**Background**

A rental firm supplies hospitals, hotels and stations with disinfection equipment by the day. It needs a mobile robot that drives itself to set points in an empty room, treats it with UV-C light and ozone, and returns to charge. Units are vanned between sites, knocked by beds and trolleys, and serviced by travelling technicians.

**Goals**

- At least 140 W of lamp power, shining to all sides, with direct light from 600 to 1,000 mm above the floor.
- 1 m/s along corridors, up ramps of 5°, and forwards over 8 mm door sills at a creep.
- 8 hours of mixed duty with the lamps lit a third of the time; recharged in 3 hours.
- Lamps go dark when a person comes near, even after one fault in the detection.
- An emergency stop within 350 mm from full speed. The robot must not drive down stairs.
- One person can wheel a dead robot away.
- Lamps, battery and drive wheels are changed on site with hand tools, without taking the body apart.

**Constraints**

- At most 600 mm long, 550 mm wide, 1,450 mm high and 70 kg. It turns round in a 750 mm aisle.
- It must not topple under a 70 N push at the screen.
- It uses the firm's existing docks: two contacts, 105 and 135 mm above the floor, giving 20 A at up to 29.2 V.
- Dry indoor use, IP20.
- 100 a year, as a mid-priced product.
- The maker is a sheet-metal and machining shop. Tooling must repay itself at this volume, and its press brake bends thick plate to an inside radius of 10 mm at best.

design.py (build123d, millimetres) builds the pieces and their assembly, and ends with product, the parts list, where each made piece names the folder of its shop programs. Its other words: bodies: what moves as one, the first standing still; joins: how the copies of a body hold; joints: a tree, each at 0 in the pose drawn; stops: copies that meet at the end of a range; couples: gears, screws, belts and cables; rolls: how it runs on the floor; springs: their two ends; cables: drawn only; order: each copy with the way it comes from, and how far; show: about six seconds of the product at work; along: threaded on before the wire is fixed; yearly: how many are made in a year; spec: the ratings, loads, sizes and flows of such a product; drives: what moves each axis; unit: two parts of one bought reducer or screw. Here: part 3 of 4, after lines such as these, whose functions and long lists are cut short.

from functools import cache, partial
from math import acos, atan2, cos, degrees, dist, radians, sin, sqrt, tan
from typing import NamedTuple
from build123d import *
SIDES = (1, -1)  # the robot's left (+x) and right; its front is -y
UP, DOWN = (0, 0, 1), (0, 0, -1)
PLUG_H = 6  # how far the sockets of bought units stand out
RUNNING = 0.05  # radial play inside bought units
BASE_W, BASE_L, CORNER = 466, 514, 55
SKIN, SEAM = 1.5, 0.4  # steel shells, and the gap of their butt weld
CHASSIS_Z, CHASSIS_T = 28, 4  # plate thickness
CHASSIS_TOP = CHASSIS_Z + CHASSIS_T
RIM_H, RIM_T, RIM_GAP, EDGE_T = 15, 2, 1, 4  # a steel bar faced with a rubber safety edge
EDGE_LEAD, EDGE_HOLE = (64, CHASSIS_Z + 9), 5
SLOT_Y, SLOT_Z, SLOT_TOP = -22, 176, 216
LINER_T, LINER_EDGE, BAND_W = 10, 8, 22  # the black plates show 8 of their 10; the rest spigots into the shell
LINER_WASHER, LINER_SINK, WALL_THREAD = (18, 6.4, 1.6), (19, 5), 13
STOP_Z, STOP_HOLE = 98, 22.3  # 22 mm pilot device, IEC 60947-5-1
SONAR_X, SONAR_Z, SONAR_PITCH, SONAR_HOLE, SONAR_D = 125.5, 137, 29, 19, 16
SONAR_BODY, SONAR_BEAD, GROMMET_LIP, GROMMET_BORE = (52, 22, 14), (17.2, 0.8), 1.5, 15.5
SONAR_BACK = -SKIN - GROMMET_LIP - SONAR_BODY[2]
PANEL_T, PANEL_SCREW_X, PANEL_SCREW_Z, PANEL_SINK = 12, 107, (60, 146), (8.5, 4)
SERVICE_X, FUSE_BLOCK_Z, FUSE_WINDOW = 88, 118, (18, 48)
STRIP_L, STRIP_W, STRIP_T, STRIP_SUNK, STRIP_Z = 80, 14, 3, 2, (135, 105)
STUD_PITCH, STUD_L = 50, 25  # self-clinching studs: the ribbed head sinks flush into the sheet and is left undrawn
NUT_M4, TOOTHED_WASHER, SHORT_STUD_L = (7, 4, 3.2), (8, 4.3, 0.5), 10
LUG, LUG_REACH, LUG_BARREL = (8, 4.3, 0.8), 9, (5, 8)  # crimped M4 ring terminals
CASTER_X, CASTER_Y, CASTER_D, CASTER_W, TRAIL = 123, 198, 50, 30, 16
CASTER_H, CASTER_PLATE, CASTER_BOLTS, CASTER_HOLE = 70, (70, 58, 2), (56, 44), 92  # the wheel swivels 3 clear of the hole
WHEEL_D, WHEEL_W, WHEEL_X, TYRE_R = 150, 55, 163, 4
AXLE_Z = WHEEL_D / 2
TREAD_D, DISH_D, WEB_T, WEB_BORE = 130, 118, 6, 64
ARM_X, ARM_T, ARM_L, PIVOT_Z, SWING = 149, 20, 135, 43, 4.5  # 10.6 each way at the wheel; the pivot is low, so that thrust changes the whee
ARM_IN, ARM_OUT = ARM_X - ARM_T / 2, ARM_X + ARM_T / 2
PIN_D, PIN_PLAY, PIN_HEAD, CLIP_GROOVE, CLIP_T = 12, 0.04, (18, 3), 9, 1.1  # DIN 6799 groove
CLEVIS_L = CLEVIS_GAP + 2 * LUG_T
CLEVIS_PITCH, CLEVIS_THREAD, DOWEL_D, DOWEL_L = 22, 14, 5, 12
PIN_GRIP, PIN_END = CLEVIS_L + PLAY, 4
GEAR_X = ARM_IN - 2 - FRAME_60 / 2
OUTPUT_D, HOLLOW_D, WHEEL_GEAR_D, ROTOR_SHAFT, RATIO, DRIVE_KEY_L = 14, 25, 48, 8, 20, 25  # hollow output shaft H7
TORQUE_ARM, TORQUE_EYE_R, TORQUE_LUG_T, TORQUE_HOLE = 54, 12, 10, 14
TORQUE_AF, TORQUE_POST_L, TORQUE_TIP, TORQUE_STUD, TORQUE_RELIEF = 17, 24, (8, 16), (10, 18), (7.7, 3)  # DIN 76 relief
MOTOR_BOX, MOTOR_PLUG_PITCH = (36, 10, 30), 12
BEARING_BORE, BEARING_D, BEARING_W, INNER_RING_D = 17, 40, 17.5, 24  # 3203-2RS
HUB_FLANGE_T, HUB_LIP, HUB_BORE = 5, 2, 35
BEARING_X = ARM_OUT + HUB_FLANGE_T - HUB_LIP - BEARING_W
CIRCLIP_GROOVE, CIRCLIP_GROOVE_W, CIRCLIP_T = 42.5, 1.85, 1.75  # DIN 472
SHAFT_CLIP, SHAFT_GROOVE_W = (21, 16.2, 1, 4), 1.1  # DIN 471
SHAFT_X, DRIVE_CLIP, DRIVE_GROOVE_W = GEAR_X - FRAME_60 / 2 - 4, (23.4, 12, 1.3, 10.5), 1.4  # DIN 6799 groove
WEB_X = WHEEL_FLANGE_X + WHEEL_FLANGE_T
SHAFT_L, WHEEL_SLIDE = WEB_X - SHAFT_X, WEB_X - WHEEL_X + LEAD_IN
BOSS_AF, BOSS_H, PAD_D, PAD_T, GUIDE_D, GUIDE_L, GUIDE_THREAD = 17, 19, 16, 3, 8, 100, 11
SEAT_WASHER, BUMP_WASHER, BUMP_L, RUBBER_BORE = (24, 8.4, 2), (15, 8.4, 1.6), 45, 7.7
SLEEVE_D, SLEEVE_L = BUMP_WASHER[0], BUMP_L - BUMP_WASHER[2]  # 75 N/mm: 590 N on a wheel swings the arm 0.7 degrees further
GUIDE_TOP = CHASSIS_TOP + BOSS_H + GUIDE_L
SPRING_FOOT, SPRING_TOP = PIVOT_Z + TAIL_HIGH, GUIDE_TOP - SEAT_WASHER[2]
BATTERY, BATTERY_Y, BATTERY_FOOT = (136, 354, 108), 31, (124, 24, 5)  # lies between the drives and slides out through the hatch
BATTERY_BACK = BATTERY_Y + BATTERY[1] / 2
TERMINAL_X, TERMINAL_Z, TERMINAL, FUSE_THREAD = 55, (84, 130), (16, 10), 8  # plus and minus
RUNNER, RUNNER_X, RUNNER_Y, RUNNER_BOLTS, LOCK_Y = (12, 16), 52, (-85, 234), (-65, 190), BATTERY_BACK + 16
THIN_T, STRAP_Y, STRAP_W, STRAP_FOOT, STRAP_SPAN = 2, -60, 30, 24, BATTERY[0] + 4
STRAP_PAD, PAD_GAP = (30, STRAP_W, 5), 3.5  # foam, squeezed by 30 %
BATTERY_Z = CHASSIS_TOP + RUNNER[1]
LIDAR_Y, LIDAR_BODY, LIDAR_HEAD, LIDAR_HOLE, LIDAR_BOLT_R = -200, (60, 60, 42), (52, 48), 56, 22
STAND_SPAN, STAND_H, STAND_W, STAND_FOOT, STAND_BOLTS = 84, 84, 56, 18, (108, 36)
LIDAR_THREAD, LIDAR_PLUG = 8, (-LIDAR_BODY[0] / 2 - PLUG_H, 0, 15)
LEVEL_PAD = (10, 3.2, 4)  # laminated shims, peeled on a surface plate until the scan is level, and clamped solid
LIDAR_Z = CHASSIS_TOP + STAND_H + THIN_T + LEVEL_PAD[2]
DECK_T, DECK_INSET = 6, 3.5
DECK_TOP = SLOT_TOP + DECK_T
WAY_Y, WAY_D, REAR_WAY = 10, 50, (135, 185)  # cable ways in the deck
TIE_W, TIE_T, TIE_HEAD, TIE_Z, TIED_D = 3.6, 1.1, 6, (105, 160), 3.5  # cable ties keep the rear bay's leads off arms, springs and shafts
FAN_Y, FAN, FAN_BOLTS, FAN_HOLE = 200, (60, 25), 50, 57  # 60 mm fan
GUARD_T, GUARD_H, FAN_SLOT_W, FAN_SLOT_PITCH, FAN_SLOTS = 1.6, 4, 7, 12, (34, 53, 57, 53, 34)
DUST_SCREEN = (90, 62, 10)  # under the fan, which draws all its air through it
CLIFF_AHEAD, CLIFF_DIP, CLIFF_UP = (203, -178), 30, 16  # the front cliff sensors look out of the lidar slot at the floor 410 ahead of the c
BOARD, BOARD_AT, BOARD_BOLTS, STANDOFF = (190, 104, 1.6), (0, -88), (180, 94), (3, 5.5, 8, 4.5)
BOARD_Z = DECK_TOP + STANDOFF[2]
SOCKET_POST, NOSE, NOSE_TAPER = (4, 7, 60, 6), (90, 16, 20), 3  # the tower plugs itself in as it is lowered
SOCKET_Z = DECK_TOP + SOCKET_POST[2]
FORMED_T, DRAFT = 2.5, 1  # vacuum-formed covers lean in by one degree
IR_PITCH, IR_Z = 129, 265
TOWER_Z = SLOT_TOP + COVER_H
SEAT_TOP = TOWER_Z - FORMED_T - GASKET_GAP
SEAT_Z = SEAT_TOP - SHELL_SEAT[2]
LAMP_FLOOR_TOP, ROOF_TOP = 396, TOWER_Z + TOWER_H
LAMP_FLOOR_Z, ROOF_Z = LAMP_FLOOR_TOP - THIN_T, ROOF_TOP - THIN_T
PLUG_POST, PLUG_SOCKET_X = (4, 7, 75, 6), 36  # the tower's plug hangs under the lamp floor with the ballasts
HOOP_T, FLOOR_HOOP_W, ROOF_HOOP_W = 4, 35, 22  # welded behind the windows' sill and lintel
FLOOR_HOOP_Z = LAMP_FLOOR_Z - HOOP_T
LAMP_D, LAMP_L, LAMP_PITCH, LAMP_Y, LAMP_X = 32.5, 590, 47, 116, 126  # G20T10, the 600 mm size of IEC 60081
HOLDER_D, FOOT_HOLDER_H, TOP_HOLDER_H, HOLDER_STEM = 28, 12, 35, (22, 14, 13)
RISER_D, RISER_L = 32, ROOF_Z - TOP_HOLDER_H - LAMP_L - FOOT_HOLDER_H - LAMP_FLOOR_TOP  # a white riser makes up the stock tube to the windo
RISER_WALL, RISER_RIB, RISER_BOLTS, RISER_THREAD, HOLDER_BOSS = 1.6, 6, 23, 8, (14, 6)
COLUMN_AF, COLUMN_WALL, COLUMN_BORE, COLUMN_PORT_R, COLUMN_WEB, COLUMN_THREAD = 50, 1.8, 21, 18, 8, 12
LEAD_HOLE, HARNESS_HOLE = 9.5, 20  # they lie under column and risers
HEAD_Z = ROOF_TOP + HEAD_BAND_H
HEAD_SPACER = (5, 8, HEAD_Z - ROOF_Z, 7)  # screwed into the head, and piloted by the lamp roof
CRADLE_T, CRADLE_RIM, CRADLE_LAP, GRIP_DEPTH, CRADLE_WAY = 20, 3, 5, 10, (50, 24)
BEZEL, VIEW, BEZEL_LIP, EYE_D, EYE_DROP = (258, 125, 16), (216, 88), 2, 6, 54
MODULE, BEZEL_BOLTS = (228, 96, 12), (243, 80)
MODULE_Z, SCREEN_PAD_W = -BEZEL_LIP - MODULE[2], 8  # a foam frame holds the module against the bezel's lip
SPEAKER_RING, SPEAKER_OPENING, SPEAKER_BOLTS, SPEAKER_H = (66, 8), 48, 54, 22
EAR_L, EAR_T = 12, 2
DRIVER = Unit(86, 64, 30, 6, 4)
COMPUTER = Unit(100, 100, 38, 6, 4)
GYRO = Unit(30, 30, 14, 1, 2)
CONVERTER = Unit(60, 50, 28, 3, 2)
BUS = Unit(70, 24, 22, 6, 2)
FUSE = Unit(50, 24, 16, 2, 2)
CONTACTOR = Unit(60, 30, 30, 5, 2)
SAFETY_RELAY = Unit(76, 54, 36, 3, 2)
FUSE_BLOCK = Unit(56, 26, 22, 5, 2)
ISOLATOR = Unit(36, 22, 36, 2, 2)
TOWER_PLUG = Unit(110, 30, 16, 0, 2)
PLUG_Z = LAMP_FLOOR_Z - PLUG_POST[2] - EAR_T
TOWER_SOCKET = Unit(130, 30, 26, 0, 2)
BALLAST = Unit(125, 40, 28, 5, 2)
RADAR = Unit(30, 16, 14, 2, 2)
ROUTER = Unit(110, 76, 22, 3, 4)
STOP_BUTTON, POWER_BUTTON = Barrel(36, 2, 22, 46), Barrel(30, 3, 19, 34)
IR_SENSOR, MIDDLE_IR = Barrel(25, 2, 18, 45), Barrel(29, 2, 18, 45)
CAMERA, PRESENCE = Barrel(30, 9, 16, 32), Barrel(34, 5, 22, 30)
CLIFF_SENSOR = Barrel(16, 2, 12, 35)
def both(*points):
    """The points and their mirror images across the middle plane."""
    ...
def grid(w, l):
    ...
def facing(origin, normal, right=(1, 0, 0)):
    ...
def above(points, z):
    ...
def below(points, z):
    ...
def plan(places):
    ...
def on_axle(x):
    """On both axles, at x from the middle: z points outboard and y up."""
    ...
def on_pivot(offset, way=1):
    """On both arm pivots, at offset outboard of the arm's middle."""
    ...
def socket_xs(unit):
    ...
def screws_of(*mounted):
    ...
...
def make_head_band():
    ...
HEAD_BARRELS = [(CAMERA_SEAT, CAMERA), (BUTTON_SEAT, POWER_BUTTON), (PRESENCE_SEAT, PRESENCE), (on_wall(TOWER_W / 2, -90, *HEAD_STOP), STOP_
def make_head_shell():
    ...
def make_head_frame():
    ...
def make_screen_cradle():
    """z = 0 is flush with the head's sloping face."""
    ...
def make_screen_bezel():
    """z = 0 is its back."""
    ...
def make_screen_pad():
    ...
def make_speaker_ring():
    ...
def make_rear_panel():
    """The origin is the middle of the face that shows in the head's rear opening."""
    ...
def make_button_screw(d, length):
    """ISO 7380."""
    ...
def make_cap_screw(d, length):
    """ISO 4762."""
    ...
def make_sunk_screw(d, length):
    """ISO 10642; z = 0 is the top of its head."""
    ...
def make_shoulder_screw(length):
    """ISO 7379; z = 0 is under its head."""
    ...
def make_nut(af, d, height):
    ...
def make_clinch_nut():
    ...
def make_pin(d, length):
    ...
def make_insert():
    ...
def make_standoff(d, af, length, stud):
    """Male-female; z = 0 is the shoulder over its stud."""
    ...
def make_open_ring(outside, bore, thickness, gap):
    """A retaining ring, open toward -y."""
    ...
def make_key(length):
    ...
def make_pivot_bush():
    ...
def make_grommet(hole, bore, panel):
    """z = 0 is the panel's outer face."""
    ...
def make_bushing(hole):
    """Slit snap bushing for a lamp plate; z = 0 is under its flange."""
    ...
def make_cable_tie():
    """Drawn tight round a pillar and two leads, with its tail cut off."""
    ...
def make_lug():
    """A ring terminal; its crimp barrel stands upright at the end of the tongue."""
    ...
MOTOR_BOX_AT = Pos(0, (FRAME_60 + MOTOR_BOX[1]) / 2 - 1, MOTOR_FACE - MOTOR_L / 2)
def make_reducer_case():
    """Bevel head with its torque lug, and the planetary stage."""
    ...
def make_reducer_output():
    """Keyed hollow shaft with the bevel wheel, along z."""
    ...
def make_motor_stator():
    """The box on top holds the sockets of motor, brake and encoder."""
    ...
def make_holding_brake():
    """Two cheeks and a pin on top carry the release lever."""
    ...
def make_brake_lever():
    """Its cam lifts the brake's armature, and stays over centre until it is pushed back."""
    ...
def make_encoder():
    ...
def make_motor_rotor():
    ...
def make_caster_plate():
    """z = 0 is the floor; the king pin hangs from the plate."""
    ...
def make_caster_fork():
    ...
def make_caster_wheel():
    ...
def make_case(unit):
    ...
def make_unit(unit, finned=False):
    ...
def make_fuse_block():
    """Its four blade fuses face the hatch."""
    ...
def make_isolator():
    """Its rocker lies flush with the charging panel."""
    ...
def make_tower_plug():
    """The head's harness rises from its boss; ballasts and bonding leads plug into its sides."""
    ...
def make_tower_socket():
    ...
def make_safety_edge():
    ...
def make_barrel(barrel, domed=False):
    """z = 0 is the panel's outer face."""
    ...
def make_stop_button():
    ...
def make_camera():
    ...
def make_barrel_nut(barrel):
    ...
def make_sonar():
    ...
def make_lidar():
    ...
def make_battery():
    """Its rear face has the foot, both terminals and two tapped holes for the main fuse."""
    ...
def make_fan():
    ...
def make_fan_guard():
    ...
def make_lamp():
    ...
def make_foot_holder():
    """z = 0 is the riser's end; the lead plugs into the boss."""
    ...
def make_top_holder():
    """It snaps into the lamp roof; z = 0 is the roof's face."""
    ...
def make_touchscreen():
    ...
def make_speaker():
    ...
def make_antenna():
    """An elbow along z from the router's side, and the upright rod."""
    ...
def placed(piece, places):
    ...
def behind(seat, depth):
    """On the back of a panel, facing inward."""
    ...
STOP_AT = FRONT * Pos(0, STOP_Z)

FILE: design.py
IR_AT = [Pos(0, 0, SLOT_TOP) * seat for seat in IR_SEATS]
CAMERA_AT, BUTTON_PLACE, PRESENCE_PLACE, HEAD_STOP_AT = (HEAD * seat for seat, _ in HEAD_BARRELS)
SONAR_AT = [FRONT * Pos(*spot) for spot in SONARS]
LIDAR_AT = Pos(0, LIDAR_Y, LIDAR_Z)
FUSE_AT, FUSE_BLOCK_AT, ISOLATOR_AT = BATTERY_AT * FUSE_SEAT, PORTAL * FUSE_BLOCK_SEAT, PORTAL * ISOLATOR_SEAT
CLIFF_AT = [bracket * CLIFF_SEAT for bracket in CLIFF_BRACKETS] + below(REAR_CLIFFS, CHASSIS_Z)
RADARS = [HEAD * seat for seat in RADAR_SEATS]
TORQUE_PINS = [facing((side * ARM_IN, TORQUE_ARM, AXLE_Z), (-side, 0, 0), (0, 1, 0)) for side in SIDES]
RISERS, FOOT_HOLDERS = ([Pos(0, 0, z) * lamp for lamp in LAMPS] for z in (LAMP_FLOOR_TOP, LAMP_FLOOR_TOP + RISER_L))
TOP_HOLDERS = [Pos(0, 0, ROOF_Z) * lamp * Rot(0, 180, 0) for lamp in LAMPS]
LAMP_Z = ROOF_Z - TOP_HOLDER_H - LAMP_L / 2
STRIP_FACE = STRIP_T - STRIP_SUNK
CHARGE_LUGS = [behind(REAR * Pos(-way * STUD_PITCH / 2, z), PANEL_T + NUT_M4[2]) * Rot(0, 0, 90 + 90 * way) for z, way in zip(STRIP_Z, SIDES)]
EARTH_LUGS = [earth * Pos(0, 0, TOOTHED_WASHER[2]) for earth in EARTHS]

if __name__ == "__main__":
    button, cap = make_button_screw, make_cap_screw
    assembly = Compound(children=[
        Pos(0, 0, CHASSIS_Z) * make_chassis_plate(),  # Chassis plate-1
        *placed(make_bottom_rim(), [Pos(0, 0, CHASSIS_Z) * quarter for quarter in QUARTERS[::2]]),  # Bottom rim
        Pos(0, 0, CHASSIS_Z) * make_safety_edge(),  # Safety edge-1
        PORTAL * make_hatch_frame(),  # Hatch frame-1
        *placed(make_caster_bracket(), above(plan(CASTERS), CHASSIS_TOP)),  # Caster bracket
        *placed(make_caster_plate(), CASTERS),  # Caster plate
        *placed(make_caster_fork(), CASTERS),  # Caster fork
        *placed(make_caster_wheel(), [caster * Pos(0, TRAIL, CASTER_D / 2) for caster in CASTERS]),  # Caster wheel
        *placed(button(6, 8), [caster * bolt for caster in CASTERS for bolt in below(grid(*CASTER_BOLTS), CASTER_H - CASTER_PLATE[2])]),  # Caster screw
        *placed(make_pin(DOWEL_D, DOWEL_L), above(DOWELS, CHASSIS_Z)),  # Dowel
        *placed(make_pivot_clevis(), CLEVISES),  # Pivot clevis
        *placed(button(5, 16), below(CLEVIS_SCREWS, CHASSIS_Z)),  # Clevis screw
        *placed(make_pivot_pin(), on_pivot(CLEVIS_L / 2)),  # Pivot pin
        *placed(make_open_ring(18.5, CLIP_GROOVE, CLIP_T, 7.6), on_pivot(CLEVIS_L / 2 - PIN_GRIP, -1)),  # Pivot clip
        *placed(make_swing_arm(), [facing((x, y, PIVOT_Z), (1, 0, 0), (0, 1, 0)) for x, y in plan(CLEVISES)]),  # Swing arm
        *placed(make_pivot_bush(), on_pivot(ARM_T / 2) + on_pivot(-ARM_T / 2, -1)),  # Pivot bush
        *placed(make_reducer_case(), GEARMOTORS),  # Reducer case
        *placed(make_reducer_output(), on_axle(GEAR_X)),  # Reducer output
        *placed(make_motor_stator(), GEARMOTORS),  # Motor stator
        *placed(make_motor_rotor(), GEARMOTORS),  # Motor rotor
        *placed(make_holding_brake(), GEARMOTORS),  # Holding brake
        *placed(make_encoder(), GEARMOTORS),  # Encoder
        *placed(make_brake_lever(), LEVERS),  # Brake lever
        *placed(make_grommet(TORQUE_HOLE, TORQUE_TIP[0], TORQUE_LUG_T), [pin * Pos(0, 0, ARM_IN - GEAR_X + TORQUE_LUG_T / 2) for pin in TORQUE_PINS]),  # Torque bush
        *placed(make_torque_pin(), TORQUE_PINS),  # Torque pin
        *placed(make_hub(), on_axle(ARM_OUT)),  # Hub
        *placed(make_sunk_screw(5, 20), [axle * Pos(*bolt) for axle in on_axle(ARM_OUT + HUB_FLANGE_T) for bolt in FLANGE_BOLTS]),  # Hub screw
        *placed(make_ring(BEARING_D, INNER_RING_D + 2 * RUNNING, BEARING_W), on_axle(BEARING_X)),  # Bearing outer ring
        *placed(make_ring(INNER_RING_D, BEARING_BORE, BEARING_W), on_axle(BEARING_X)),  # Bearing inner ring
        *placed(make_open_ring(CIRCLIP_GROOVE, HUB_BORE, CIRCLIP_T, 8), on_axle(BEARING_X - CIRCLIP_T)),  # Hub circlip
        *placed(make_wheel_shaft(), on_axle(SHAFT_X)),  # Wheel shaft
        *placed(make_open_ring(*SHAFT_CLIP), on_axle(BEARING_X - SHAFT_GROOVE_W)),  # Shaft circlip
        *placed(make_key(DRIVE_KEY_L), [axle * Pos(0, KEY_FLOOR) for axle in on_axle(GEAR_X)]),  # Drive key
        *placed(make_open_ring(*DRIVE_CLIP), on_axle(SHAFT_X + DRIVE_GROOVE - DRIVE_GROOVE_W)),  # Drive clip
        *placed(make_wheel_rim(), on_axle(WHEEL_X)),  # Wheel rim
        *placed(make_tyre(), on_axle(WHEEL_X)),  # Tyre
        *placed(cap(6, 12), [axle * Pos(*bolt) for axle in on_axle(WEB_X + WEB_T) for bolt in WHEEL_BOLTS]),  # Wheel screw
        *placed(make_spring_boss(), above(SPRINGS, CHASSIS_TOP)),  # Spring boss
        *placed(button(6, 10), below(SPRINGS, CHASSIS_Z)),  # Boss screw
        *placed(make_droop_pad(), above(SPRINGS, CHASSIS_TOP + BOSS_H)),  # Droop pad
        *placed(make_suspension_spring(), above(SPRINGS, SPRING_FOOT)),  # Suspension spring
        *placed(make_bump_sleeve(), above(SPRINGS, SPRING_TOP - SLEEVE_L)),  # Bump sleeve
        *placed(make_ring(*BUMP_WASHER), above(SPRINGS, SPRING_TOP - BUMP_L)),  # Bump washer
        *placed(make_ring(*SEAT_WASHER), above(SPRINGS, SPRING_TOP)),  # Spring washer
        *placed(make_shoulder_screw(GUIDE_L), above(SPRINGS, GUIDE_TOP)),  # Shoulder screw
        *placed(make_lower_pillar(), above(LOWER_PILLARS, CHASSIS_TOP)),  # Lower pillar
        *placed(button(8, 16), below(LOWER_PILLARS, CHASSIS_Z)),  # Lower pillar screw
        *placed(make_cable_tie(), [tie for z in TIE_Z for tie in above(REAR_PILLARS, z)]),  # Cable tie
        *placed(make_slot_pillar(), above(SLOT_PILLARS, CHASSIS_TOP)),  # Slot pillar
        *placed(button(6, 16), below(SLOT_PILLARS, CHASSIS_Z)),  # Pillar screw
        *placed(make_battery_runner(), above(both((RUNNER_X, 0)), CHASSIS_TOP)),  # Battery runner
        *placed(button(6, 16), below(RUNNER_SCREWS, CHASSIS_Z)),  # Runner screw
        BATTERY_AT * make_battery(),  # Battery-1
        *placed(cap(6, 16), above(both((RUNNER_X, LOCK_Y)), BATTERY_Z + BATTERY_FOOT[2])),  # Battery screw
        FUSE_AT * make_case(FUSE),  # Main fuse-1
        *placed(button(4, 8), screws_of((FUSE, [FUSE_AT]))),  # Fuse screw
        FUSE_BLOCK_AT * make_fuse_block(),  # Fuse block-1
        ISOLATOR_AT * make_isolator(),  # Isolator-1
        *placed(button(4, 6), [PORTAL * screw for screw in SERVICE_SCREWS]),  # Frame screw
        Pos(0, STRAP_Y, CHASSIS_TOP) * make_battery_strap(),  # Battery strap-1
        *placed(make_strap_pad(), above(both(((BATTERY[0] - STRAP_PAD[0]) / 2 - 2 * THIN_T, STRAP_Y)), BATTERY_Z + BATTERY[2] + PAD_GAP - STRAP_PAD[2])),  # Strap pad
        *placed(button(6, 8), above(STRAP_SCREWS, CHASSIS_TOP + THIN_T)),  # Strap screw
        *placed(make_barrel(CLIFF_SENSOR), CLIFF_AT),  # Cliff sensor
        *placed(make_barrel_nut(CLIFF_SENSOR), map(behind, CLIFF_AT, (THIN_T, THIN_T, CHASSIS_T, CHASSIS_T))),  # Cliff sensor nut
        *placed(make_cliff_bracket(), CLIFF_BRACKETS),  # Cliff bracket
        *placed(button(4, 8), above(CLIFF_SCREWS, DECK_TOP + THIN_T)),  # Cliff bracket screw
        *placed(make_unit(DRIVER, finned=True), DRIVERS),  # Servo driver
        *placed(button(4, 8), DRIVER_SCREWS),  # Driver screw
        REAR * make_charging_panel(),  # Charging panel-1
        *placed(make_charging_strip(), [REAR * Pos(0, z, -STRIP_SUNK) for z in STRIP_Z]),  # Charging strip
        *placed(make_pin(4, STUD_L), [behind(REAR * Pos(*stud), -STRIP_FACE) for stud in STUDS]),  # Strip stud
        *placed(make_nut(*NUT_M4), [behind(REAR * Pos(*stud), PANEL_T) for stud in STUDS]),  # Strip nut
        *placed(make_lug(), CHARGE_LUGS),  # Charge lug
        *placed(make_pin(4, SHORT_STUD_L), [earth * Pos(0, 0, -t) for earth, t in zip(EARTHS, EARTH_SHEETS)]),  # Earth stud
        *placed(make_ring(*TOOTHED_WASHER), EARTHS),  # Earth washer
        *placed(make_lug(), EARTH_LUGS),  # Earth lug
        *placed(make_nut(*NUT_M4), [lug * Pos(0, 0, LUG[2]) for lug in EARTH_LUGS + CHARGE_LUGS]),  # Lug nut
        *placed(button(4, 12), [REAR * screw for screw in above(PANEL_SCREWS, -PANEL_SINK[1])]),  # Panel screw
        Pos(0, 0, CHASSIS_TOP) * make_lower_shell(),  # Lower shell-1
        *placed(make_clinch_nut(), above(SHELL_SCREWS, CHASSIS_TOP + SKIN)),  # Shell nut
        *placed(button(4, 8), below(SHELL_SCREWS, CHASSIS_Z)),  # Shell screw
        *placed(make_grommet(SONAR_HOLE, GROMMET_BORE, SKIN), [FRONT * Pos(*eye) for eye in SONAR_EYES]),  # Sonar grommet
        *placed(make_sonar(), SONAR_AT),  # Ultrasonic sensor
        *placed(make_stop_button(), [STOP_AT, HEAD_STOP_AT]),  # Stop button
        *placed(make_barrel_nut(STOP_BUTTON), [behind(STOP_AT, SKIN), behind(HEAD_STOP_AT, FORMED_T)]),  # Stop button nut
        Pos(0, LIDAR_Y, CHASSIS_TOP) * make_lidar_bracket(),  # Lidar bracket-1
        *placed(button(4, 6), above(STAND_SCREWS, CHASSIS_TOP + THIN_T)),  # Lidar bracket screw
        *placed(make_ring(*LEVEL_PAD), above(LIDAR_SCREWS, LIDAR_Z - LEVEL_PAD[2])),  # Levelling pad
        LIDAR_AT * make_lidar(),  # Lidar-1
        *placed(button(3, 12), below(LIDAR_SCREWS, CHASSIS_TOP + STAND_H)),  # Levelling screw
        Pos(0, 0, SLOT_Z) * make_slot_floor(),  # Slot floor-1
        Pos(0, WALL_Y, SLOT_Z) * make_slot_wall(),  # Slot wall-1
        *placed(button(4, 20), below(FLOOR_WALL_SCREWS, SLOT_Z - LINER_T)),  # Slot wall screw
        *placed(make_ring(*LINER_WASHER), above(SLOT_PILLARS, SLOT_Z - LINER_SINK[1])),  # Slot floor washer
        *placed(button(6, 16), above(SLOT_PILLARS, SLOT_Z - LINER_SINK[1] + LINER_WASHER[2])),  # Slot floor screw
        Pos(0, 0, SLOT_TOP) * make_base_band(),  # Base band-1
        Pos(0, 0, SLOT_TOP) * make_deck(),  # Deck-1
        *placed(button(8, 16), above(LOWER_PILLARS, DECK_TOP)),  # Deck screw
        *placed(button(4, 16), above(BAND_SCREWS + WALL_SCREWS, DECK_TOP)),  # Liner screw
        *placed(make_grommet(WAY_D, WAY_D - 5, DECK_T), above(CABLE_WAYS, DECK_TOP)),  # Deck grommet
        Pos(0, FAN_Y, SLOT_TOP - DUST_SCREEN[2]) * make_dust_screen(),  # Dust screen-1
        *placed(make_upper_pillar(), above(UPPER_PILLARS, DECK_TOP)),  # Upper pillar
        *placed(make_sunk_screw(6, 16), below(UPPER_PILLARS, SLOT_TOP)),  # Upper pillar screw
        COMPUTER_AT * make_unit(COMPUTER, finned=True),  # Computer-1

        GYRO_AT * make_unit(GYRO),  # Gyro-1
        CONVERTER_AT * make_unit(CONVERTER, finned=True),  # Converter-1
        *placed(make_unit(BUS), BUSES),  # Distribution block
        DIODE_AT * make_unit(CONTACTOR),  # Charge diode-1
        *placed(make_unit(CONTACTOR), CONTACTORS),  # Contactor
        SAFETY_RELAY_AT * make_unit(SAFETY_RELAY),  # Safety relay-1
        *placed(button(4, 8), UNIT_SCREWS),  # Unit screw
        Pos(0, FAN_Y, DECK_TOP) * make_fan(),  # Fan-1
        Pos(0, FAN_Y, DECK_TOP + FAN[1]) * make_fan_guard(),  # Fan guard-1
        *placed(cap(4, 35), above(FAN_SCREWS, DECK_TOP + FAN[1] + GUARD_H)),  # Fan screw
        *placed(make_standoff(*STANDOFF), above(BOARD_SCREWS, DECK_TOP)),  # Board standoff
        Pos(*BOARD_AT, BOARD_Z) * make_controller_board(),  # Controller board-1
        *placed(button(3, 6), above(BOARD_SCREWS, BOARD_Z + BOARD[2])),  # Board screw
        *placed(make_standoff(*SOCKET_POST), above(SOCKET_POSTS, DECK_TOP)),  # Socket post
        Pos(0, 0, SOCKET_Z) * make_tower_socket(),  # Tower socket-1
        *placed(button(4, 8), above(SOCKET_POSTS, SOCKET_Z + EAR_T)),  # Socket screw
        *placed(make_pin(4, SHORT_STUD_L), below(FLOOR_STUDS, LAMP_FLOOR_TOP)),  # Floor stud
        *placed(make_unit(BALLAST), BALLASTS),  # Ballast
        *placed(make_standoff(*PLUG_POST), above(PLUG_POSTS, PLUG_Z + EAR_T)),  # Plug post
        TOWER_PLUG_AT * make_tower_plug(),  # Tower plug-1
        *placed(make_nut(*NUT_M4), BALLAST_EARS + below(PLUG_POSTS, PLUG_Z)),  # Floor nut
        Pos(0, 0, SEAT_Z) * make_shell_seat(),  # Shell seat-1
        Pos(0, 0, SEAT_TOP) * make_cover_gasket(),  # Cover gasket-1
        Pos(0, 0, SLOT_TOP) * make_upper_shell(),  # Upper shell-1
        *placed(make_barrel(IR_SENSOR), IR_AT[:2]),  # Infrared sensor
        IR_AT[2] * make_barrel(MIDDLE_IR),  # Middle infrared sensor-1
        *placed(make_barrel_nut(IR_SENSOR), [behind(seat, FORMED_T) for seat in IR_AT]),  # Infrared sensor nut
        Pos(0, 0, TOWER_Z) * make_tower_shell(),  # Tower shell-1
        Pos(0, 0, TOWER_Z) * make_foot_flange(),  # Foot flange-1
        Pos(0, 0, FLOOR_HOOP_Z) * make_floor_hoop(),  # Floor hoop-1
        Pos(0, 0, ROOF_Z - HOOP_T) * make_roof_hoop(),  # Roof hoop-1
        *placed(button(6, 16), above(UPPER_PILLARS, LAMP_FLOOR_Z)),  # Tower screw
        Pos(0, 0, LAMP_FLOOR_Z) * make_lamp_floor(),  # Lamp floor-1
        *placed(button(4, 6), above(FLOOR_SCREWS, LAMP_FLOOR_TOP)),  # Lamp floor screw
        Pos(0, 0, LAMP_FLOOR_TOP) * make_reflector_column(),  # Reflector column-1
        *placed(button(4, 12), below(COLUMN_SCREWS, LAMP_FLOOR_Z) + above(COLUMN_SCREWS, ROOF_TOP)),  # Column screw
        Pos(0, 0, ROOF_Z) * make_lamp_roof(),  # Lamp roof-1
        *placed(button(4, 6), above(ROOF_SCREWS, ROOF_TOP)),  # Lamp roof screw
        *placed(make_bushing(LEAD_HOLE), above(LEAD_WAYS, ROOF_TOP) + below(LEAD_WAYS + plan(LAMPS), LAMP_FLOOR_Z)),  # Lead bushing
        *placed(make_bushing(HARNESS_HOLE), below([(0, 0)], LAMP_FLOOR_Z) + above([(0, 0)], ROOF_TOP)),  # Harness bushing
        *placed(make_lamp_riser(), RISERS),  # Lamp riser
        *placed(button(3, 8), below(RISER_SCREWS, LAMP_FLOOR_Z)),  # Riser screw
        *placed(make_foot_holder(), FOOT_HOLDERS),  # Foot holder
        *placed(button(3, 12), above(RISER_SCREWS, LAMP_FLOOR_TOP + RISER_L + FOOT_HOLDER_H / 2)),  # Holder screw
        *placed(make_top_holder(), TOP_HOLDERS),  # Top holder
        *placed(make_lamp(), [Pos(0, 0, LAMP_Z) * lamp for lamp in LAMPS]),  # UV lamp
        *placed(make_window_guard(), GUARDS[::2]),  # Window guard
        *placed(make_side_guard(), GUARDS[1::2]),  # Side guard
        *placed(make_clinch_nut(), [behind(bolt, SKIN) for bolt in GUARD_BOLTS]),  # Guard nut
        *placed(button(4, 6), [bolt * Pos(0, 0, THIN_T) for bolt in GUARD_BOLTS]),  # Guard screw
        Pos(0, 0, ROOF_TOP) * make_head_band(),  # Head band-1
        *placed(make_standoff(*HEAD_SPACER), below(HEAD_SCREWS, HEAD_Z)),  # Head spacer
        HEAD * make_head_shell(),  # Head shell-1
        HEAD * make_head_frame(),  # Head frame-1
        *placed(make_insert(), below(HEAD_SCREWS, HEAD_Z)),  # Head insert
        *placed(button(5, 12), below(HEAD_SCREWS, ROOF_Z - HOOP_T)),  # Head screw
        SCREEN * make_screen_cradle(),  # Screen cradle-1
        SCREEN * Pos(0, 0, -BEZEL[2]) * make_screen_pad(),  # Screen pad-1
        SCREEN * Pos(0, 0, MODULE_Z) * make_touchscreen(),  # Touchscreen-1
        SCREEN * Pos(0, 0, -BEZEL[2]) * make_screen_bezel(),  # Screen bezel-1
        *placed(button(3, 12), [SCREEN * bolt for bolt in below(grid(*BEZEL_BOLTS), -CRADLE_T)]),  # Bezel screw
        CAMERA_AT * make_camera(),  # Camera-1
        behind(CAMERA_AT, FORMED_T) * make_barrel_nut(CAMERA),  # Camera nut-1
        BUTTON_PLACE * make_barrel(POWER_BUTTON),  # Power button-1
        behind(BUTTON_PLACE, FORMED_T) * make_barrel_nut(POWER_BUTTON),  # Power button nut-1
        PRESENCE_PLACE * make_barrel(PRESENCE, domed=True),  # Presence sensor-1
        behind(PRESENCE_PLACE, FORMED_T) * make_barrel_nut(PRESENCE),  # Presence sensor nut-1
        *placed(make_unit(RADAR), RADARS),  # Presence radar
        *placed(button(4, 10), [HEAD * screw for screw in RADAR_SCREWS]),  # Radar screw
        SPEAKER_RING_AT * make_speaker_ring(),  # Speaker ring-1
        SPEAKER_SEAT * make_speaker(),  # Speaker-1
        *placed(button(3, 8), [SPEAKER_SEAT * bolt for bolt in above(grid(SPEAKER_BOLTS, SPEAKER_BOLTS), EAR_T)]),  # Speaker screw
        REAR_PANEL_AT * make_rear_panel(),  # Rear panel-1
        *placed(button(3, 16), below(REAR_SCREWS, HEAD_Z)),  # Rear panel screw
        ROUTER_AT * make_unit(ROUTER),  # Router-1
        *placed(make_antenna(), ANTENNAS),  # Antenna
        *placed(button(4, 8), screws_of((ROUTER, [ROUTER_AT]))),  # Router screw
    ])


# ---- Wiring

BEND = 3.5  # radius of a cable's bends, in diameters
PLUG_TOP = BOARD_Z + BOARD[2] + 7
RED, DARK, GREY, BLUE, ORANGE, PTFE, GREEN = "red plastic", "black rubber", "grey plastic", "blue plastic", "orange plastic", "white plastic", "green plastic"


def lead(d, finish, *corners, moving=None):
    """A cable in straight runs and round bends; its first bend goes with the body named in moving."""
    points = [Vector(corner) for corner in corners]
    ways = [(b - a).normalized() for a, b in zip(points, points[1:])]
    stations = [(points[0], ways[0])]
    for corner, before, after in zip(points[1:], ways, ways[1:]):
        reach = BEND * d * tan(radians(before.get_angle(after)) / 2)
        stations += [(corner - before * reach, before), (corner + after * reach, after)]
    stations.append((points[-1], ways[-1]))
    return {"d": d, "finish": finish, "through": [[moving if moving and k < 3 else "frame", list(at), list(way)] for k, (at, way) in enumerate(stations)]}


def at(place, *point):
    return tuple((place * Pos(*point)).position)


def plug(unit, place, k, out=0, aside=0):
    return at(place, socket_xs(unit)[k], aside, unit.height + PLUG_H + out)


def board(name, aside=0):
    x, y, _ = BOARD_SOCKETS[name]
    return at(Pos(*BOARD_AT, PLUG_TOP), x + aside, y, 0)


def run(start, *legs):
    """From start upright to a height, level to the next point, and so on; it ends upright at the last point."""
    corners = [start]
    for height, goal in zip(legs[::2], legs[1::2]):
        if height != corners[-1][2]:
            corners.append((*corners[-1][:2], height))
        corners.append((*goal[:2], height))
    return corners + [legs[-1]] * (len(legs[-1]) == 3)


def lane(way, dx, dy):
    """A place in one of the deck's three grommets, or beside a pillar."""
    return (way[0] + dx, way[1] + dy)


left_way, right_way, rear_way = (partial(lane, way) for way in CABLE_WAYS)
(left_outer, left_inner), (right_inner, right_outer) = ([lane(pillar, *spot) for spot in TIED_LEADS] for pillar in REAR_PILLARS)
minus_bus, earth_bus = (partial(plug, BUS, place) for place in BUSES)
plus_bus, isolator, safety_relay = (partial(plug, *unit) for unit in ((FUSE_BLOCK, FUSE_BLOCK_AT), (ISOLATOR, ISOLATOR_AT), (SAFETY_RELAY, SAFETY_RELAY_AT)))
computer, converter, router = (partial(plug, *unit) for unit in ((COMPUTER, COMPUTER_AT), (CONVERTER, CONVERTER_AT), (ROUTER, ROUTER_AT)))
drive_relay, second_drive_relay, lamp_relay, second_lamp_relay, diode = (partial(plug, CONTACTOR, place) for place in (*CONTACTORS, DIODE_AT))
left_driver, right_driver = (partial(plug, DRIVER, place) for place in DRIVERS)
front_left_radar, front_right_radar, rear_left_radar, rear_right_radar = (partial(plug, RADAR, place) for place in RADARS)
HARNESS = [(*spot, PLUG_Z + TOWER_PLUG.height + PLUG_H) for spot in [*plan(PolarLocations(6, 6).locations), (0, 0)]]  # seven leads rise from the plug into the column's middle chamber
PLUS = (TERMINAL_X - TERMINAL[0] / 2, BATTERY_BACK + FUSE.height / 2, TERMINAL_Z[0])
MINUS = (TERMINAL_X, BATTERY_BACK + TERMINAL[1] / 2, TERMINAL_Z[1] + TERMINAL[0] / 2)
FUSE_IN, FUSE_OUT = (at(FUSE_AT, way * FUSE.length / 2, 0, FUSE.height / 2) for way in (-1, 1))
upper_strip, lower_strip, chassis_earth, shell_earth, tower_earth, floor_earth = (at(lug, LUG_REACH, 0, LUG_BARREL[1]) for lug in CHARGE_LUGS + EARTH_LUGS)
EDGE_END = (EDGE_LEAD[0], BASE_L / 2 + RIM_GAP + RIM_T, EDGE_LEAD[1])


def fused_lead(d, k, out, way, height, goal):
    """From the fuse block forward, across to the rear grommet, and up to the deck."""
    return lead(d, RED, plus_bus(k), plus_bus(k, out), *run((*way, plus_bus(k)[2]), height, goal))


def charge_lead(finish, lug, low, way, height, goal):
    return lead(5, finish, lug, *run((lug[0], lug[1] - 18, lug[2]), low, way, height, goal))


def sonar_lead(side, low, way, height, goal):
    x, y = side * (SONAR_X + SONAR_BODY[0] / 2), -BASE_L / 2 - SONAR_BACK - SONAR_BODY[2] / 2
    return lead(4, GREY, (x, y, SONAR_Z), (x + side * 22, y, SONAR_Z), (side * ARM_X, -80, low), *run((*way, low), height, goal))


def front_cliff_lead(place, height, goal):
    start, bend = (at(place, 0, 0, -CLIFF_SENSOR.length - out) for out in (0, (height - place.position.Z) / sin(radians(CLIFF_DIP)) - CLIFF_SENSOR.length))
    return lead(3, GREY, start, bend, (*goal[:2], height), goal)


def rear_cliff_lead(place, *legs):
    return lead(3, GREY, *run(at(place, 0, 0, -CLIFF_SENSOR.length), *legs))


def infrared_lead(place, goal):
    return lead(4, GREY, at(place, 0, 0, -IR_SENSOR.length), at(place, 0, 0, -58), (goal[0], goal[1] - 40, IR_Z), (*goal[:2], IR_Z), goal)


def motor_lead(side, k, low, way, height):
    """Motor, brake or encoder: a free loop from the swinging arm up to its driver."""
    n = SIDES.index(side)
    start, bend = (at(GEARMOTORS[n] * MOTOR_BOX_AT, side * (k - 1) * MOTOR_PLUG_PITCH, 0, MOTOR_BOX[2] / 2 + out) for out in (0, 20))
    return lead((6, 4, 4)[k], (ORANGE, DARK, BLUE)[k], start, bend, *run((*way, low), height, plug(DRIVER, DRIVERS[n], 5 - k)), moving=("left arm", "right arm")[n])


def socket_lead(d, finish, start, height, x, side):
    """From a unit on the deck into the side of the tower's socket."""
    return lead(d, finish, *run(start, height, (x, side * 45)), (x, side * TOWER_SOCKET.width / 2, height))


def plug_side(k, out=0):
    return at(TOWER_PLUG_AT * PLUG_SOCKETS[k], 0, 0, PLUG_H + out)


def tower_lead(d, finish, k, out, goal):
    """From the side of the tower's plug, level, and up to a ballast or the lamp floor's stud."""
    return lead(d, finish, plug_side(k), plug_side(k, out), (*goal[:2], plug_side(k)[2]), goal)


def lamp_leads(n):
    """From one ballast to both ends of its two lamps; the lower leads rise in the risers, the upper ones in the column."""
    leads, ballast = [], partial(plug, BALLAST, BALLASTS[n])
    for k, dx in enumerate((-1.9, 1.9)):
        foot, top = at(FOOT_HOLDERS[2 * n + k], 0, 0, -HOLDER_BOSS[1]), at(TOP_HOLDERS[2 * n + k], 0, 0, -HOLDER_STEM[2])
        leads.append(lead(3.5, PTFE, *run(ballast(k), 346, foot)))
        leads.append(lead(3.5, PTFE, *run(ballast(k + 2), 346, at(QUARTERS[n], dx, -COLUMN_PORT_R, 0), 1162, top)))
    return leads


def router_lead(d, finish, start, k):
    return lead(d, finish, start, (*start[:2], router(k)[2]), router(k, 45), router(k))


def screen_plug(k, out=0):
    return at(SCREEN, *SCREEN_PLUGS[k], MODULE_Z - PLUG_H - out)


# Rails; nothing outside the ballasts and their lamps is above 30 V
#   25.6 V, 40 A: battery, main fuse on its case, isolator in the charging panel, fuse block behind it; minus block for the way back. 6 mm2, and 1.5 mm2 for control.
#   25.6 V drives, fuse 25 A, 2 x 10 A peak: two contactors in series in plus, their poles bridged, to each servo driver; minus comes straight from its block. The board first fills the drivers'
#     capacitors through 47 ohms and reads their voltage, so the contactors close on 1 V. Each driver has a motor, a 24 V brake and an encoder cable, and one from the board
#     with CAN, logic supply, quick stop and both safe-torque-off channels.
#   25.6 V lamps, fuse 15 A, 7.5 A: two contactors in series, tower socket and plug, four ballasts, and two-core leads to each lamp holder.
#   29.2 V charge, fuse 25 A, 20 A: the two strips through the charge diode, so they are dead off the dock and charge a flat battery; its sense lead tells the board.
#   25.6 V control, fuse 5 A: board fuse 4 A, power button; it feeds the safety relay and through it the four coils and the presence sensors, and fan, drivers' logic and converter.
#   12 V, 2.7 A of 5: converter to computer and router; lidar, gyro and screen hang on the computer's USB, the board on its RS-232, the camera on the router, the speaker on the screen.
#   5 V, 1 A: the board's regulator, for its controller and the infrared, cliff and ultrasonic sensors. Each cliff sensor has its own input, and a dead or unplugged one reads as a drop.
#   Bonding: from the earth block to a stud each on chassis and lower shell, and through the plug to tower and lamp floor.
# Stop: the contacts of both buttons, in series through the tower's plug, and the safety edge go to the safety relay. Its instant contacts drop both lamp contactors and start the drivers' quick stop; 0.8 s later
# the delayed ones drop both drive contactors and both safe-torque-off inputs, and the brakes with them. It restarts only from the screen, with both drive contactors' mirrors shut.
# Presence: the dome's contact lies in one lamp contactor's coil, the four radars' in series in the other's. Each channel has its own lead up the tower, fed from behind the safety relay.
# Before each dose the board trips each channel by its test line and sees it open, and reads the lamp contactors' mirrors.
# Each brake's lever frees its wheel without power; a switch in the brake's cable then bars the driver.
# The lamp leads have a PTFE sheath. The cables to the head and the charging panel are cut 200 longer than drawn, so that either can be laid aside
cables = [
    lead(5, RED, PLUS, FUSE_IN),
    lead(5, RED, FUSE_OUT, (-SERVICE_X, *FUSE_OUT[1:]), (*isolator(1, 20)[:2], FUSE_OUT[2]), isolator(1, 20), isolator(1)),
    lead(5, RED, isolator(0), *run(isolator(0, 20), 176, plus_bus(0, 20)), plus_bus(0)),
    lead(5, DARK, *run(MINUS, 181, rear_way(-14, 11), 305, minus_bus(2))),
    fused_lead(3, 1, 31, rear_way(8, -9), 263, board("supply", 2)),
    fused_lead(5, 2, 18, rear_way(-4, 8), 283, diode(0)),
    fused_lead(5, 3, 20, rear_way(-14, -12), 276, lamp_relay(0)),
    fused_lead(5, 4, 18, rear_way(-18, -2), 293, drive_relay(0)),
    lead(5, RED, *run(drive_relay(3), 276, second_drive_relay(0))),
    lead(5, RED, *run(second_drive_relay(2), 283, (191, -67), 283, left_driver(0))),
    lead(5, RED, *run(second_drive_relay(3, aside=2), 288, (37, -85), 288, right_driver(0))),
    lead(5, DARK, *run(minus_bus(5), 297, (86, 55), 297, left_driver(1))),
    lead(5, DARK, *run(minus_bus(0), 302, (-153, -9), 302, right_driver(1))),
    lead(5, DARK, *run(minus_bus(3), 303, lamp_relay(1))),
    lead(5, DARK, *run(minus_bus(4), 299, diode(1))),
    lead(3, DARK, *run(minus_bus(1), 302, board("supply", -2))),
    lead(7, DARK, *run(lamp_relay(3), 283, second_lamp_relay(0))),
    socket_lead(7, DARK, second_lamp_relay(2), 288, 58, 1),
    charge_lead(RED, upper_strip, 186, rear_way(10, -4), 283, diode(3)),
    charge_lead(DARK, lower_strip, 172, rear_way(-2, 14), 289, diode(2)),
    lead(3, RED, *run(board("precharge"), 269, second_drive_relay(3, aside=-3))),
    lead(4, GREY, *run(board("drive coil"), 292, drive_relay(4))),
    lead(4, GREY, *run(board("second drive coil"), 274, second_drive_relay(4))),
    lead(4, GREY, *run(board("lamp coil"), 274, lamp_relay(4))),
    lead(4, GREY, *run(board("second lamp coil"), 278, second_lamp_relay(4))),
    lead(3, GREY, *run(board("dock"), 269, (119, 42), 269, diode(4))),
    lead(3, GREY, (0, FAN_Y - FAN[0] / 2, DECK_TOP + 20), *run((0, FAN_Y - 42, DECK_TOP + 20), 269, (0, 60), 269, board("fan"))),
    lead(5, BLUE, *run(board("left drive"), 289, left_driver(2))),
    lead(5, BLUE, *run(board("right drive"), 289, right_driver(2))),
    lead(5, GREY, *run(board("safety"), 282, safety_relay(0))),
    lead(5, RED, at(STOP_AT, 0, 0, -STOP_BUTTON.length), (0, -168, STOP_Z), *run((72, -168, STOP_Z), 155, (77, -125)), (77, -30, 155), *run((*left_way(-11, -8), 169), 297, (84, -50), 297, (50, -50)), (50, -TOWER_SOCKET.width / 2, 297)),
    socket_lead(5, RED, safety_relay(1), 297, 22, -1),
    lead(3, GREY, EDGE_END, (EDGE_END[0], 160, EDGE_END[2]), *run((*left_inner, EDGE_END[2]), 176, left_way(-14, 0), 279, safety_relay(2))),
    lead(4, BLUE, at(LIDAR_AT, *LIDAR_PLUG), at(LIDAR_AT, -72, 0, LIDAR_PLUG[2]), (-76, -160, 152), (-76, -30, 152), *run((*right_way(16, -5), 192), 301, computer(4))),
    sonar_lead(1, 161, left_way(-5, -18), 254, board("left sonar")),
    sonar_lead(-1, 162, right_way(-4, -18), 253, board("right sonar")),
    front_cliff_lead(CLIFF_AT[0], 288, board("left cliff")),
    front_cliff_lead(CLIFF_AT[1], 296, board("right cliff")),
    rear_cliff_lead(CLIFF_AT[2], 84, left_outer, 185, left_way(-15, 12), 258, board("rear left cliff")),
    rear_cliff_lead(CLIFF_AT[3], 84, right_outer, 176, right_way(-13, -2), 250, board("rear right cliff")),
    *map(infrared_lead, IR_AT, map(board, ("left ir", "right ir", "middle ir"))),
    motor_lead(1, 0, 168, left_way(15, -9), 280),
    motor_lead(1, 1, 161, left_way(7, -18), 280),
    motor_lead(1, 2, 170, left_way(-11, -15), 283),
    motor_lead(-1, 0, 161, right_way(-18, -3), 291),
    motor_lead(-1, 1, 156, right_way(9, -13), 290),
    motor_lead(-1, 2, 149, right_way(4, -13), 273),
    lead(5, DARK, *run(board("converter"), 274, converter(2))),
    lead(5, DARK, *run(converter(1), 296, computer(0))),
    lead(4, BLUE, plug(GYRO, GYRO_AT, 0), plug(GYRO, GYRO_AT, 0, 29), computer(2, 21), computer(2)),
    lead(4, BLUE, *run(board("computer"), 287, (-87, 0), 287, computer(1))),
    lead(3.5, GREEN, *run(earth_bus(4), 287, right_way(-19, 4), 192, right_inner, 60, chassis_earth)),
    lead(3.5, GREEN, *run(earth_bus(5), 287, right_way(0, 19), 183, shell_earth)),
    socket_lead(3.5, GREEN, earth_bus(0), 291, -20, 1),
    socket_lead(4, DARK, converter(0), 296, -50, 1),
    socket_lead(5, BLUE, computer(5), 287, 33, 1),
    socket_lead(5, BLUE, computer(3), 287, -1, 1),
    socket_lead(4, GREY, board("presence"), 287, 14, -1),
    socket_lead(4, GREY, board("radar"), 287, 38, -1),
    socket_lead(5, RED, board("button"), 288, -26, -1),
    tower_lead(4, DARK, 2, 18, plug(BALLAST, BALLASTS[0], 4)),
    tower_lead(4, DARK, 5, 18, plug(BALLAST, BALLASTS[1], 4)),
    tower_lead(4, DARK, 3, 18, plug(BALLAST, BALLASTS[2], 4)),
    tower_lead(4, DARK, 0, 18, plug(BALLAST, BALLASTS[3], 4)),
    tower_lead(3.5, GREEN, 1, 14, floor_earth),
    lead(3.5, GREEN, plug_side(4), plug_side(4, 87), (0, 122, 342), (*tower_earth[:2], 342), tower_earth),
    *[cable for n in range(4) for cable in lamp_leads(n)],
    router_lead(4, DARK, HARNESS[2], 1),
    router_lead(5, BLUE, HARNESS[1], 2),
    lead(5, BLUE, *run(HARNESS[4], screen_plug(1, 30)[2], screen_plug(1, 30)[:2]), screen_plug(1)),
    lead(4, GREY, *run(HARNESS[3], 1230, at(PRESENCE_PLACE, 0, 0, -PRESENCE.length))),
    lead(5, RED, *run(HARNESS[6], 1248, at(BUTTON_PLACE, 0, 0, -POWER_BUTTON.length))),
    lead(4, RED, *run(HARNESS[5], at(HEAD_STOP_AT, 0, 0, -75)[2], at(HEAD_STOP_AT, 0, 0, -75)[:2]), at(HEAD_STOP_AT, 0, 0, -STOP_BUTTON.length)),
    lead(4, GREY, *run(HARNESS[0], 1188, rear_left_radar(1))),
    lead(4, GREY, *run(rear_left_radar(0), 1188, front_left_radar(1))),
    lead(4, GREY, *run(front_left_radar(0), 1188, (0, -83), 1188, front_right_radar(1))),
    lead(4, GREY, *run(front_right_radar(0), 1188, rear_right_radar(1))),
    lead(4, BLUE, at(CAMERA_AT, 0, 0, -CAMERA.length), at(CAMERA_AT, 0, 0, -60), (router(0)[0], -40, 1185), router(0, 45), router(0)),
    lead(3, GREY, at(SPEAKER_SEAT, 0, 0, SPEAKER_H), at(SPEAKER_SEAT, 0, 0, 70), screen_plug(0, 30), screen_plug(0)),
]

# ---- Order of assembly

def copies(name, *numbers):
    return [f"{name}-{n}" for n in numbers]


def every(name, count):
    return copies(name, *range(1, count + 1))


def put(names, way=UP, travel=40, **more):
    return {"put": [names] if isinstance(names, str) else names, "from": list(way), "travel": travel, **more}


def built_aside(name, steps, way, travel, **more):
    return [{"group": name, "steps": steps}, put("@" + name, way, travel, **more)]


def outward(place, way=1):
    return [round(way * v, 6) for v in place.z_axis.direction]


def earthed(n, *way_out):
    """The stud goes in from the sheet's far side; the coat is masked under the washer."""
    path = [outward(EARTHS[n - 1], 20), *way_out]
    return [put(f"Earth stud-{n}", outward(EARTHS[n - 1], -1), 20), *[{"put": [f"{piece}-{n}"], "path": path} for piece in ("Earth washer", "Earth lug", "Lug nut")]]


def panel_mounted(name, seat, nut=None):
    return [put(name, outward(seat), 60), put(nut or name.replace("-", " nut-"), outward(seat, -1), 50)]


GEARMOTOR_PARTS = ("Reducer case", "Reducer output", "Motor stator", "Motor rotor", "Holding brake", "Brake lever", "Encoder")
FORWARD, BACK = (0, -1, 0), (0, 1, 0)

def drive_steps(n, side):
    out, inward, four = (side, 0, 0), (-side, 0, 0), range(4 * n - 3, 4 * n + 1)
    hub = [put(f"Hub-{n}"), put([f"Bearing outer ring-{n}", f"Bearing inner ring-{n}"], inward), put(f"Hub circlip-{n}", inward)]
    wheel = [put(f"Wheel rim-{n}"), {"put": [f"Tyre-{n}"], "in_place": "poured"}]  # pressed and cured round the rim in its mould
    gearmotor = [put([f"{part}-{n}" for part in GEARMOTOR_PARTS]), put(f"Torque bush-{n}", inward)]
    drive = [
        put(f"Swing arm-{n}"), put(f"Pivot bush-{n}", out), put(f"Pivot bush-{n + 2}", inward), put(f"Torque pin-{n}", inward),
        put(f"Pivot clevis-{n}"), put(f"Pivot pin-{n}", out, 60), put(f"Pivot clip-{n}", (0, -1, 0)),
        *built_aside(f"hub {n}", hub, out, 40), put(copies("Hub screw", *four), out),
        put(f"Wheel shaft-{n}", out, 110), put(f"Shaft circlip-{n}", inward, 80), put(f"Drive key-{n}"),  # the press bears on the inner ring
        *built_aside(f"gearmotor {n}", gearmotor, inward, 70), put(f"Drive clip-{n}"),
        {"group": f"wheel {n}", "steps": wheel}, {"put": [f"@wheel {n}"], "path": [[side * WHEEL_SLIDE, 0, 0], [0, 0, -WHEEL_D]]},
        put(copies("Wheel screw", *four), out, 60),
    ]
    guide = [put(f"Shoulder screw-{n}"), put(f"Spring washer-{n}", DOWN, 120), put(f"Bump sleeve-{n}", DOWN, 120), put(f"Bump washer-{n}", DOWN, 120)]
    return [
        *built_aside(f"drive {n}", drive, UP, 120),
        put(copies("Clevis screw", 2 * n - 1, 2 * n), DOWN),
        put(f"Suspension spring-{n}"),
        *built_aside(f"spring guide {n}", guide, UP, 130),
    ]


# Screws into metal get medium threadlocker, but for those of the guards. For service each window's guard comes off with four screws, and the lamps turn out by hand. The charging panel comes off with four screws and bares the fuses,
# the dust screen and the battery, which slides out after two more. The head comes off with four screws and the tower with eight, all in the open behind
# the windows once their guards are off; the tower unplugs itself as it is lifted, and the upper shell then lifts off the electrics. Laid on its side, the tower shows the ballasts'
# plugs and nuts in its open foot. A wheel is changed with all covers on: with the robot on blocks of 160 and the brake released, each of its four screws
# is turned to the bottom and undone from the side, under the rim.
order = [
    put("Chassis plate-1"), put("Bottom rim-1", FORWARD), put("Bottom rim-2", BACK), put("Hatch frame-1"), put(every("Caster bracket", 4)), *earthed(1),
    *[put([f"Caster {part}-{n}" for part in ("plate", "fork", "wheel")], DOWN, 80) for n in range(1, 5)], put(every("Caster screw", 16), DOWN, 70),
    *panel_mounted("Cliff sensor-3", CLIFF_AT[2]), *panel_mounted("Cliff sensor-4", CLIFF_AT[3]),
    put(["Fuse block-1", "Isolator-1"], FORWARD), put(every("Frame screw", 4), FORWARD),
    put(every("Battery runner", 2)), put(every("Runner screw", 4), DOWN),
    *built_aside("strap", [put("Battery strap-1"), put(every("Strap pad", 2), DOWN)], UP, 150), put(every("Strap screw", 2)),
    put(every("Dowel", 4)), put(every("Spring boss", 2)), put(every("Boss screw", 2), DOWN), put(every("Droop pad", 2)),
    *drive_steps(1, 1), *drive_steps(2, -1),
    put(every("Slot pillar", 2)), put(every("Pillar screw", 2), DOWN),
    put(every("Lower pillar", 6)), put(every("Lower pillar screw", 6), DOWN),
    *built_aside("lower shell", [
        put("Lower shell-1"), put(every("Shell nut", 6)), *earthed(2),
        put(every("Sonar grommet", 4), FORWARD), put(every("Ultrasonic sensor", 2), BACK), *panel_mounted("Stop button-1", STOP_AT)], UP, 200),
    put(every("Shell screw", 6), DOWN), put("Safety edge-1", DOWN), {"put": every("Cable tie", 4), "in_place": "tied"},
    *built_aside("lidar", [put("Lidar bracket-1"), put(every("Levelling pad", 3)), put("Lidar-1"), put(every("Levelling screw", 3), DOWN)], UP, 150),
    put(every("Lidar bracket screw", 4)),
    *built_aside("slot liner", [put("Slot floor-1"), put("Slot wall-1"), put(every("Slot wall screw", 2), DOWN)], UP, 60),
    put(every("Slot floor washer", 2)), put(every("Slot floor screw", 2)), put("Base band-1"),
    *built_aside("battery", [put("Battery-1"), put("Main fuse-1", BACK), put(every("Fuse screw", 2), BACK)], BACK, 420), put(every("Battery screw", 2)),
    *built_aside("deck", [
        put("Deck-1"), put(every("Deck grommet", 3)), put("Dust screen-1", DOWN),
        *[step for n in (1, 2) for step in built_aside(f"cliff sensor {n}", [put(f"Cliff bracket-{n}"), *panel_mounted(f"Cliff sensor-{n}", CLIFF_AT[n - 1])], UP, 40)],
        put(every("Cliff bracket screw", 4)),
        put(every("Upper pillar", 8)), put(every("Upper pillar screw", 8), DOWN),
        put(["Computer-1", "Gyro-1", "Converter-1", "Fan-1", *every("Servo driver", 2)], UP, 180),
        put(["Charge diode-1", "Safety relay-1", *every("Distribution block", 2), *every("Contactor", 4)], UP, 180),
        put("Fan guard-1"), put(every("Unit screw", len(UNIT_SCREWS)) + every("Driver screw", len(DRIVER_SCREWS)) + every("Fan screw", 4)),
        put(every("Board standoff", 6) + every("Socket post", 2)), put("Controller board-1"), put(every("Board screw", 6)),
        put("Tower socket-1"), put(every("Socket screw", 2))], UP, 40),
    put(every("Deck screw", 6) + every("Liner screw", 9)),
    put("Shell seat-1", UP, 100), put("Cover gasket-1", UP, 100),
    *built_aside("upper shell", [
        put("Upper shell-1"), *panel_mounted("Infrared sensor-1", IR_AT[0]), *panel_mounted("Infrared sensor-2", IR_AT[1]),
        *panel_mounted("Middle infrared sensor-1", IR_AT[2], "Infrared sensor nut-3")], UP, 200),
    *built_aside("tower", [
        put("Tower shell-1"), *[put(f"Guard nut-{n}", outward(bolt, -1)) for n, bolt in enumerate(GUARD_BOLTS, 1)], put("Floor hoop-1", DOWN, 100), put("Roof hoop-1"), put("Foot flange-1", DOWN), *earthed(3, [0, -60, 0], [0, 0, -80]),
        *built_aside("lamp floor", [  # wired on the bench, with nothing round it
            put("Lamp floor-1"), put(every("Floor stud", len(FLOOR_STUDS))), *earthed(4), put([*copies("Lead bushing", *range(5, 17)), "Harness bushing-1"], DOWN),
            put([*every("Lamp riser", 8), "Reflector column-1"]), put(every("Riser screw", 16) + every("Column screw", 4), DOWN),
            put(every("Foot holder", 8)), put(every("Holder screw", 16)),
            put(every("Ballast", 4) + every("Plug post", 2), DOWN), put("Tower plug-1", DOWN), put(every("Floor nut", len(FLOOR_STUDS)), DOWN)], UP, 860),
        put(every("Lamp floor screw", 4)),
        *built_aside("lamp roof", [put("Lamp roof-1"), put(every("Top holder", 8), DOWN), put([*every("Lead bushing", 4), "Harness bushing-2"])], UP, 60),
        put(every("Lamp roof screw", 4) + copies("Column screw", 5, 6, 7, 8))], UP, 110),
    *[{"put": [f"Tower screw-{n}"], "path": [[0, 0, 60], [x, 0, 0] if abs(x) > abs(y) else [0, y, 0]]} for n, (x, y) in enumerate(UPPER_PILLARS, 1)],  # through the windows
    *built_aside("head", [
        put("Head shell-1"),
        *built_aside("screen", [
            put("Screen cradle-1"), *[put(piece, outward(SCREEN)) for piece in ("Screen pad-1", "Touchscreen-1", "Screen bezel-1")],
            put(every("Bezel screw", 4), outward(SCREEN, -1))], outward(SCREEN, -1), 170),
        put("Speaker ring-1", outward(SPEAKER_SEAT)), put("Speaker-1", outward(SPEAKER_SEAT)), put(every("Speaker screw", 4), outward(SPEAKER_SEAT)),
        *panel_mounted("Camera-1", CAMERA_AT), *panel_mounted("Power button-1", BUTTON_PLACE), *panel_mounted("Presence sensor-1", PRESENCE_PLACE),
        *panel_mounted("Stop button-2", HEAD_STOP_AT),
        *built_aside("head frame", [put("Head frame-1"), put(every("Head insert", 4), DOWN), put(every("Presence radar", 4)), put(every("Radar screw", 8))], DOWN, 40),
        {"group": "router", "steps": [put("Rear panel-1"), put(["Router-1", *every("Antenna", 2)], FORWARD), put(every("Router screw", 4), FORWARD)]},
        {"put": ["@router"], "path": [[0, -35, 0], [0, 0, -160]]},
        put(every("Rear panel screw", 4), DOWN), put(every("Head spacer", 4), DOWN), put("Head band-1", DOWN)], UP, 60),
    *[{"put": [f"Head screw-{n}"], "path": [[0, 0, -60], [0, y, 0]]} for n, (_, y) in enumerate(HEAD_SCREWS, 1)],  # through the windows
    *built_aside("charging panel", [
        put("Charging panel-1"),
        *[step for n in (1, 2) for step in built_aside(f"strip {n}", [put(f"Charging strip-{n}"), put(copies("Strip stud", 2 * n - 1, 2 * n), BACK)], BACK, 40)],
        put(every("Strip nut", 4), FORWARD), put(every("Charge lug", 2), FORWARD), put(copies("Lug nut", 5, 6), FORWARD)], BACK, 50),
    put(every("Panel screw", 4), BACK),
    *[put(f"UV lamp-{n}", outward(lamp * Rot(90, 0, 0)), 120, turn={"at": list(lamp.position), "axis": UP, "angle": 90}) for n, lamp in enumerate(LAMPS, 1)],
    *[put(name, outward(guard), 60) for name, guard in zip(("Window guard-1", "Side guard-1", "Window guard-2", "Side guard-2"), GUARDS)],
    *[put(f"Guard screw-{n}", outward(bolt), 60) for n, bolt in enumerate(GUARD_BOLTS, 1)],
]


# ---- Product

WHITE, BLACK = "#e8e8e8 paint", "#1c1c1c paint"
FOAM = ("foam", "black foam")
STEEL, SHEET_AL, BAR_AL = "mild steel S235", "aluminium 5052-H32", "aluminium 6061-T6"
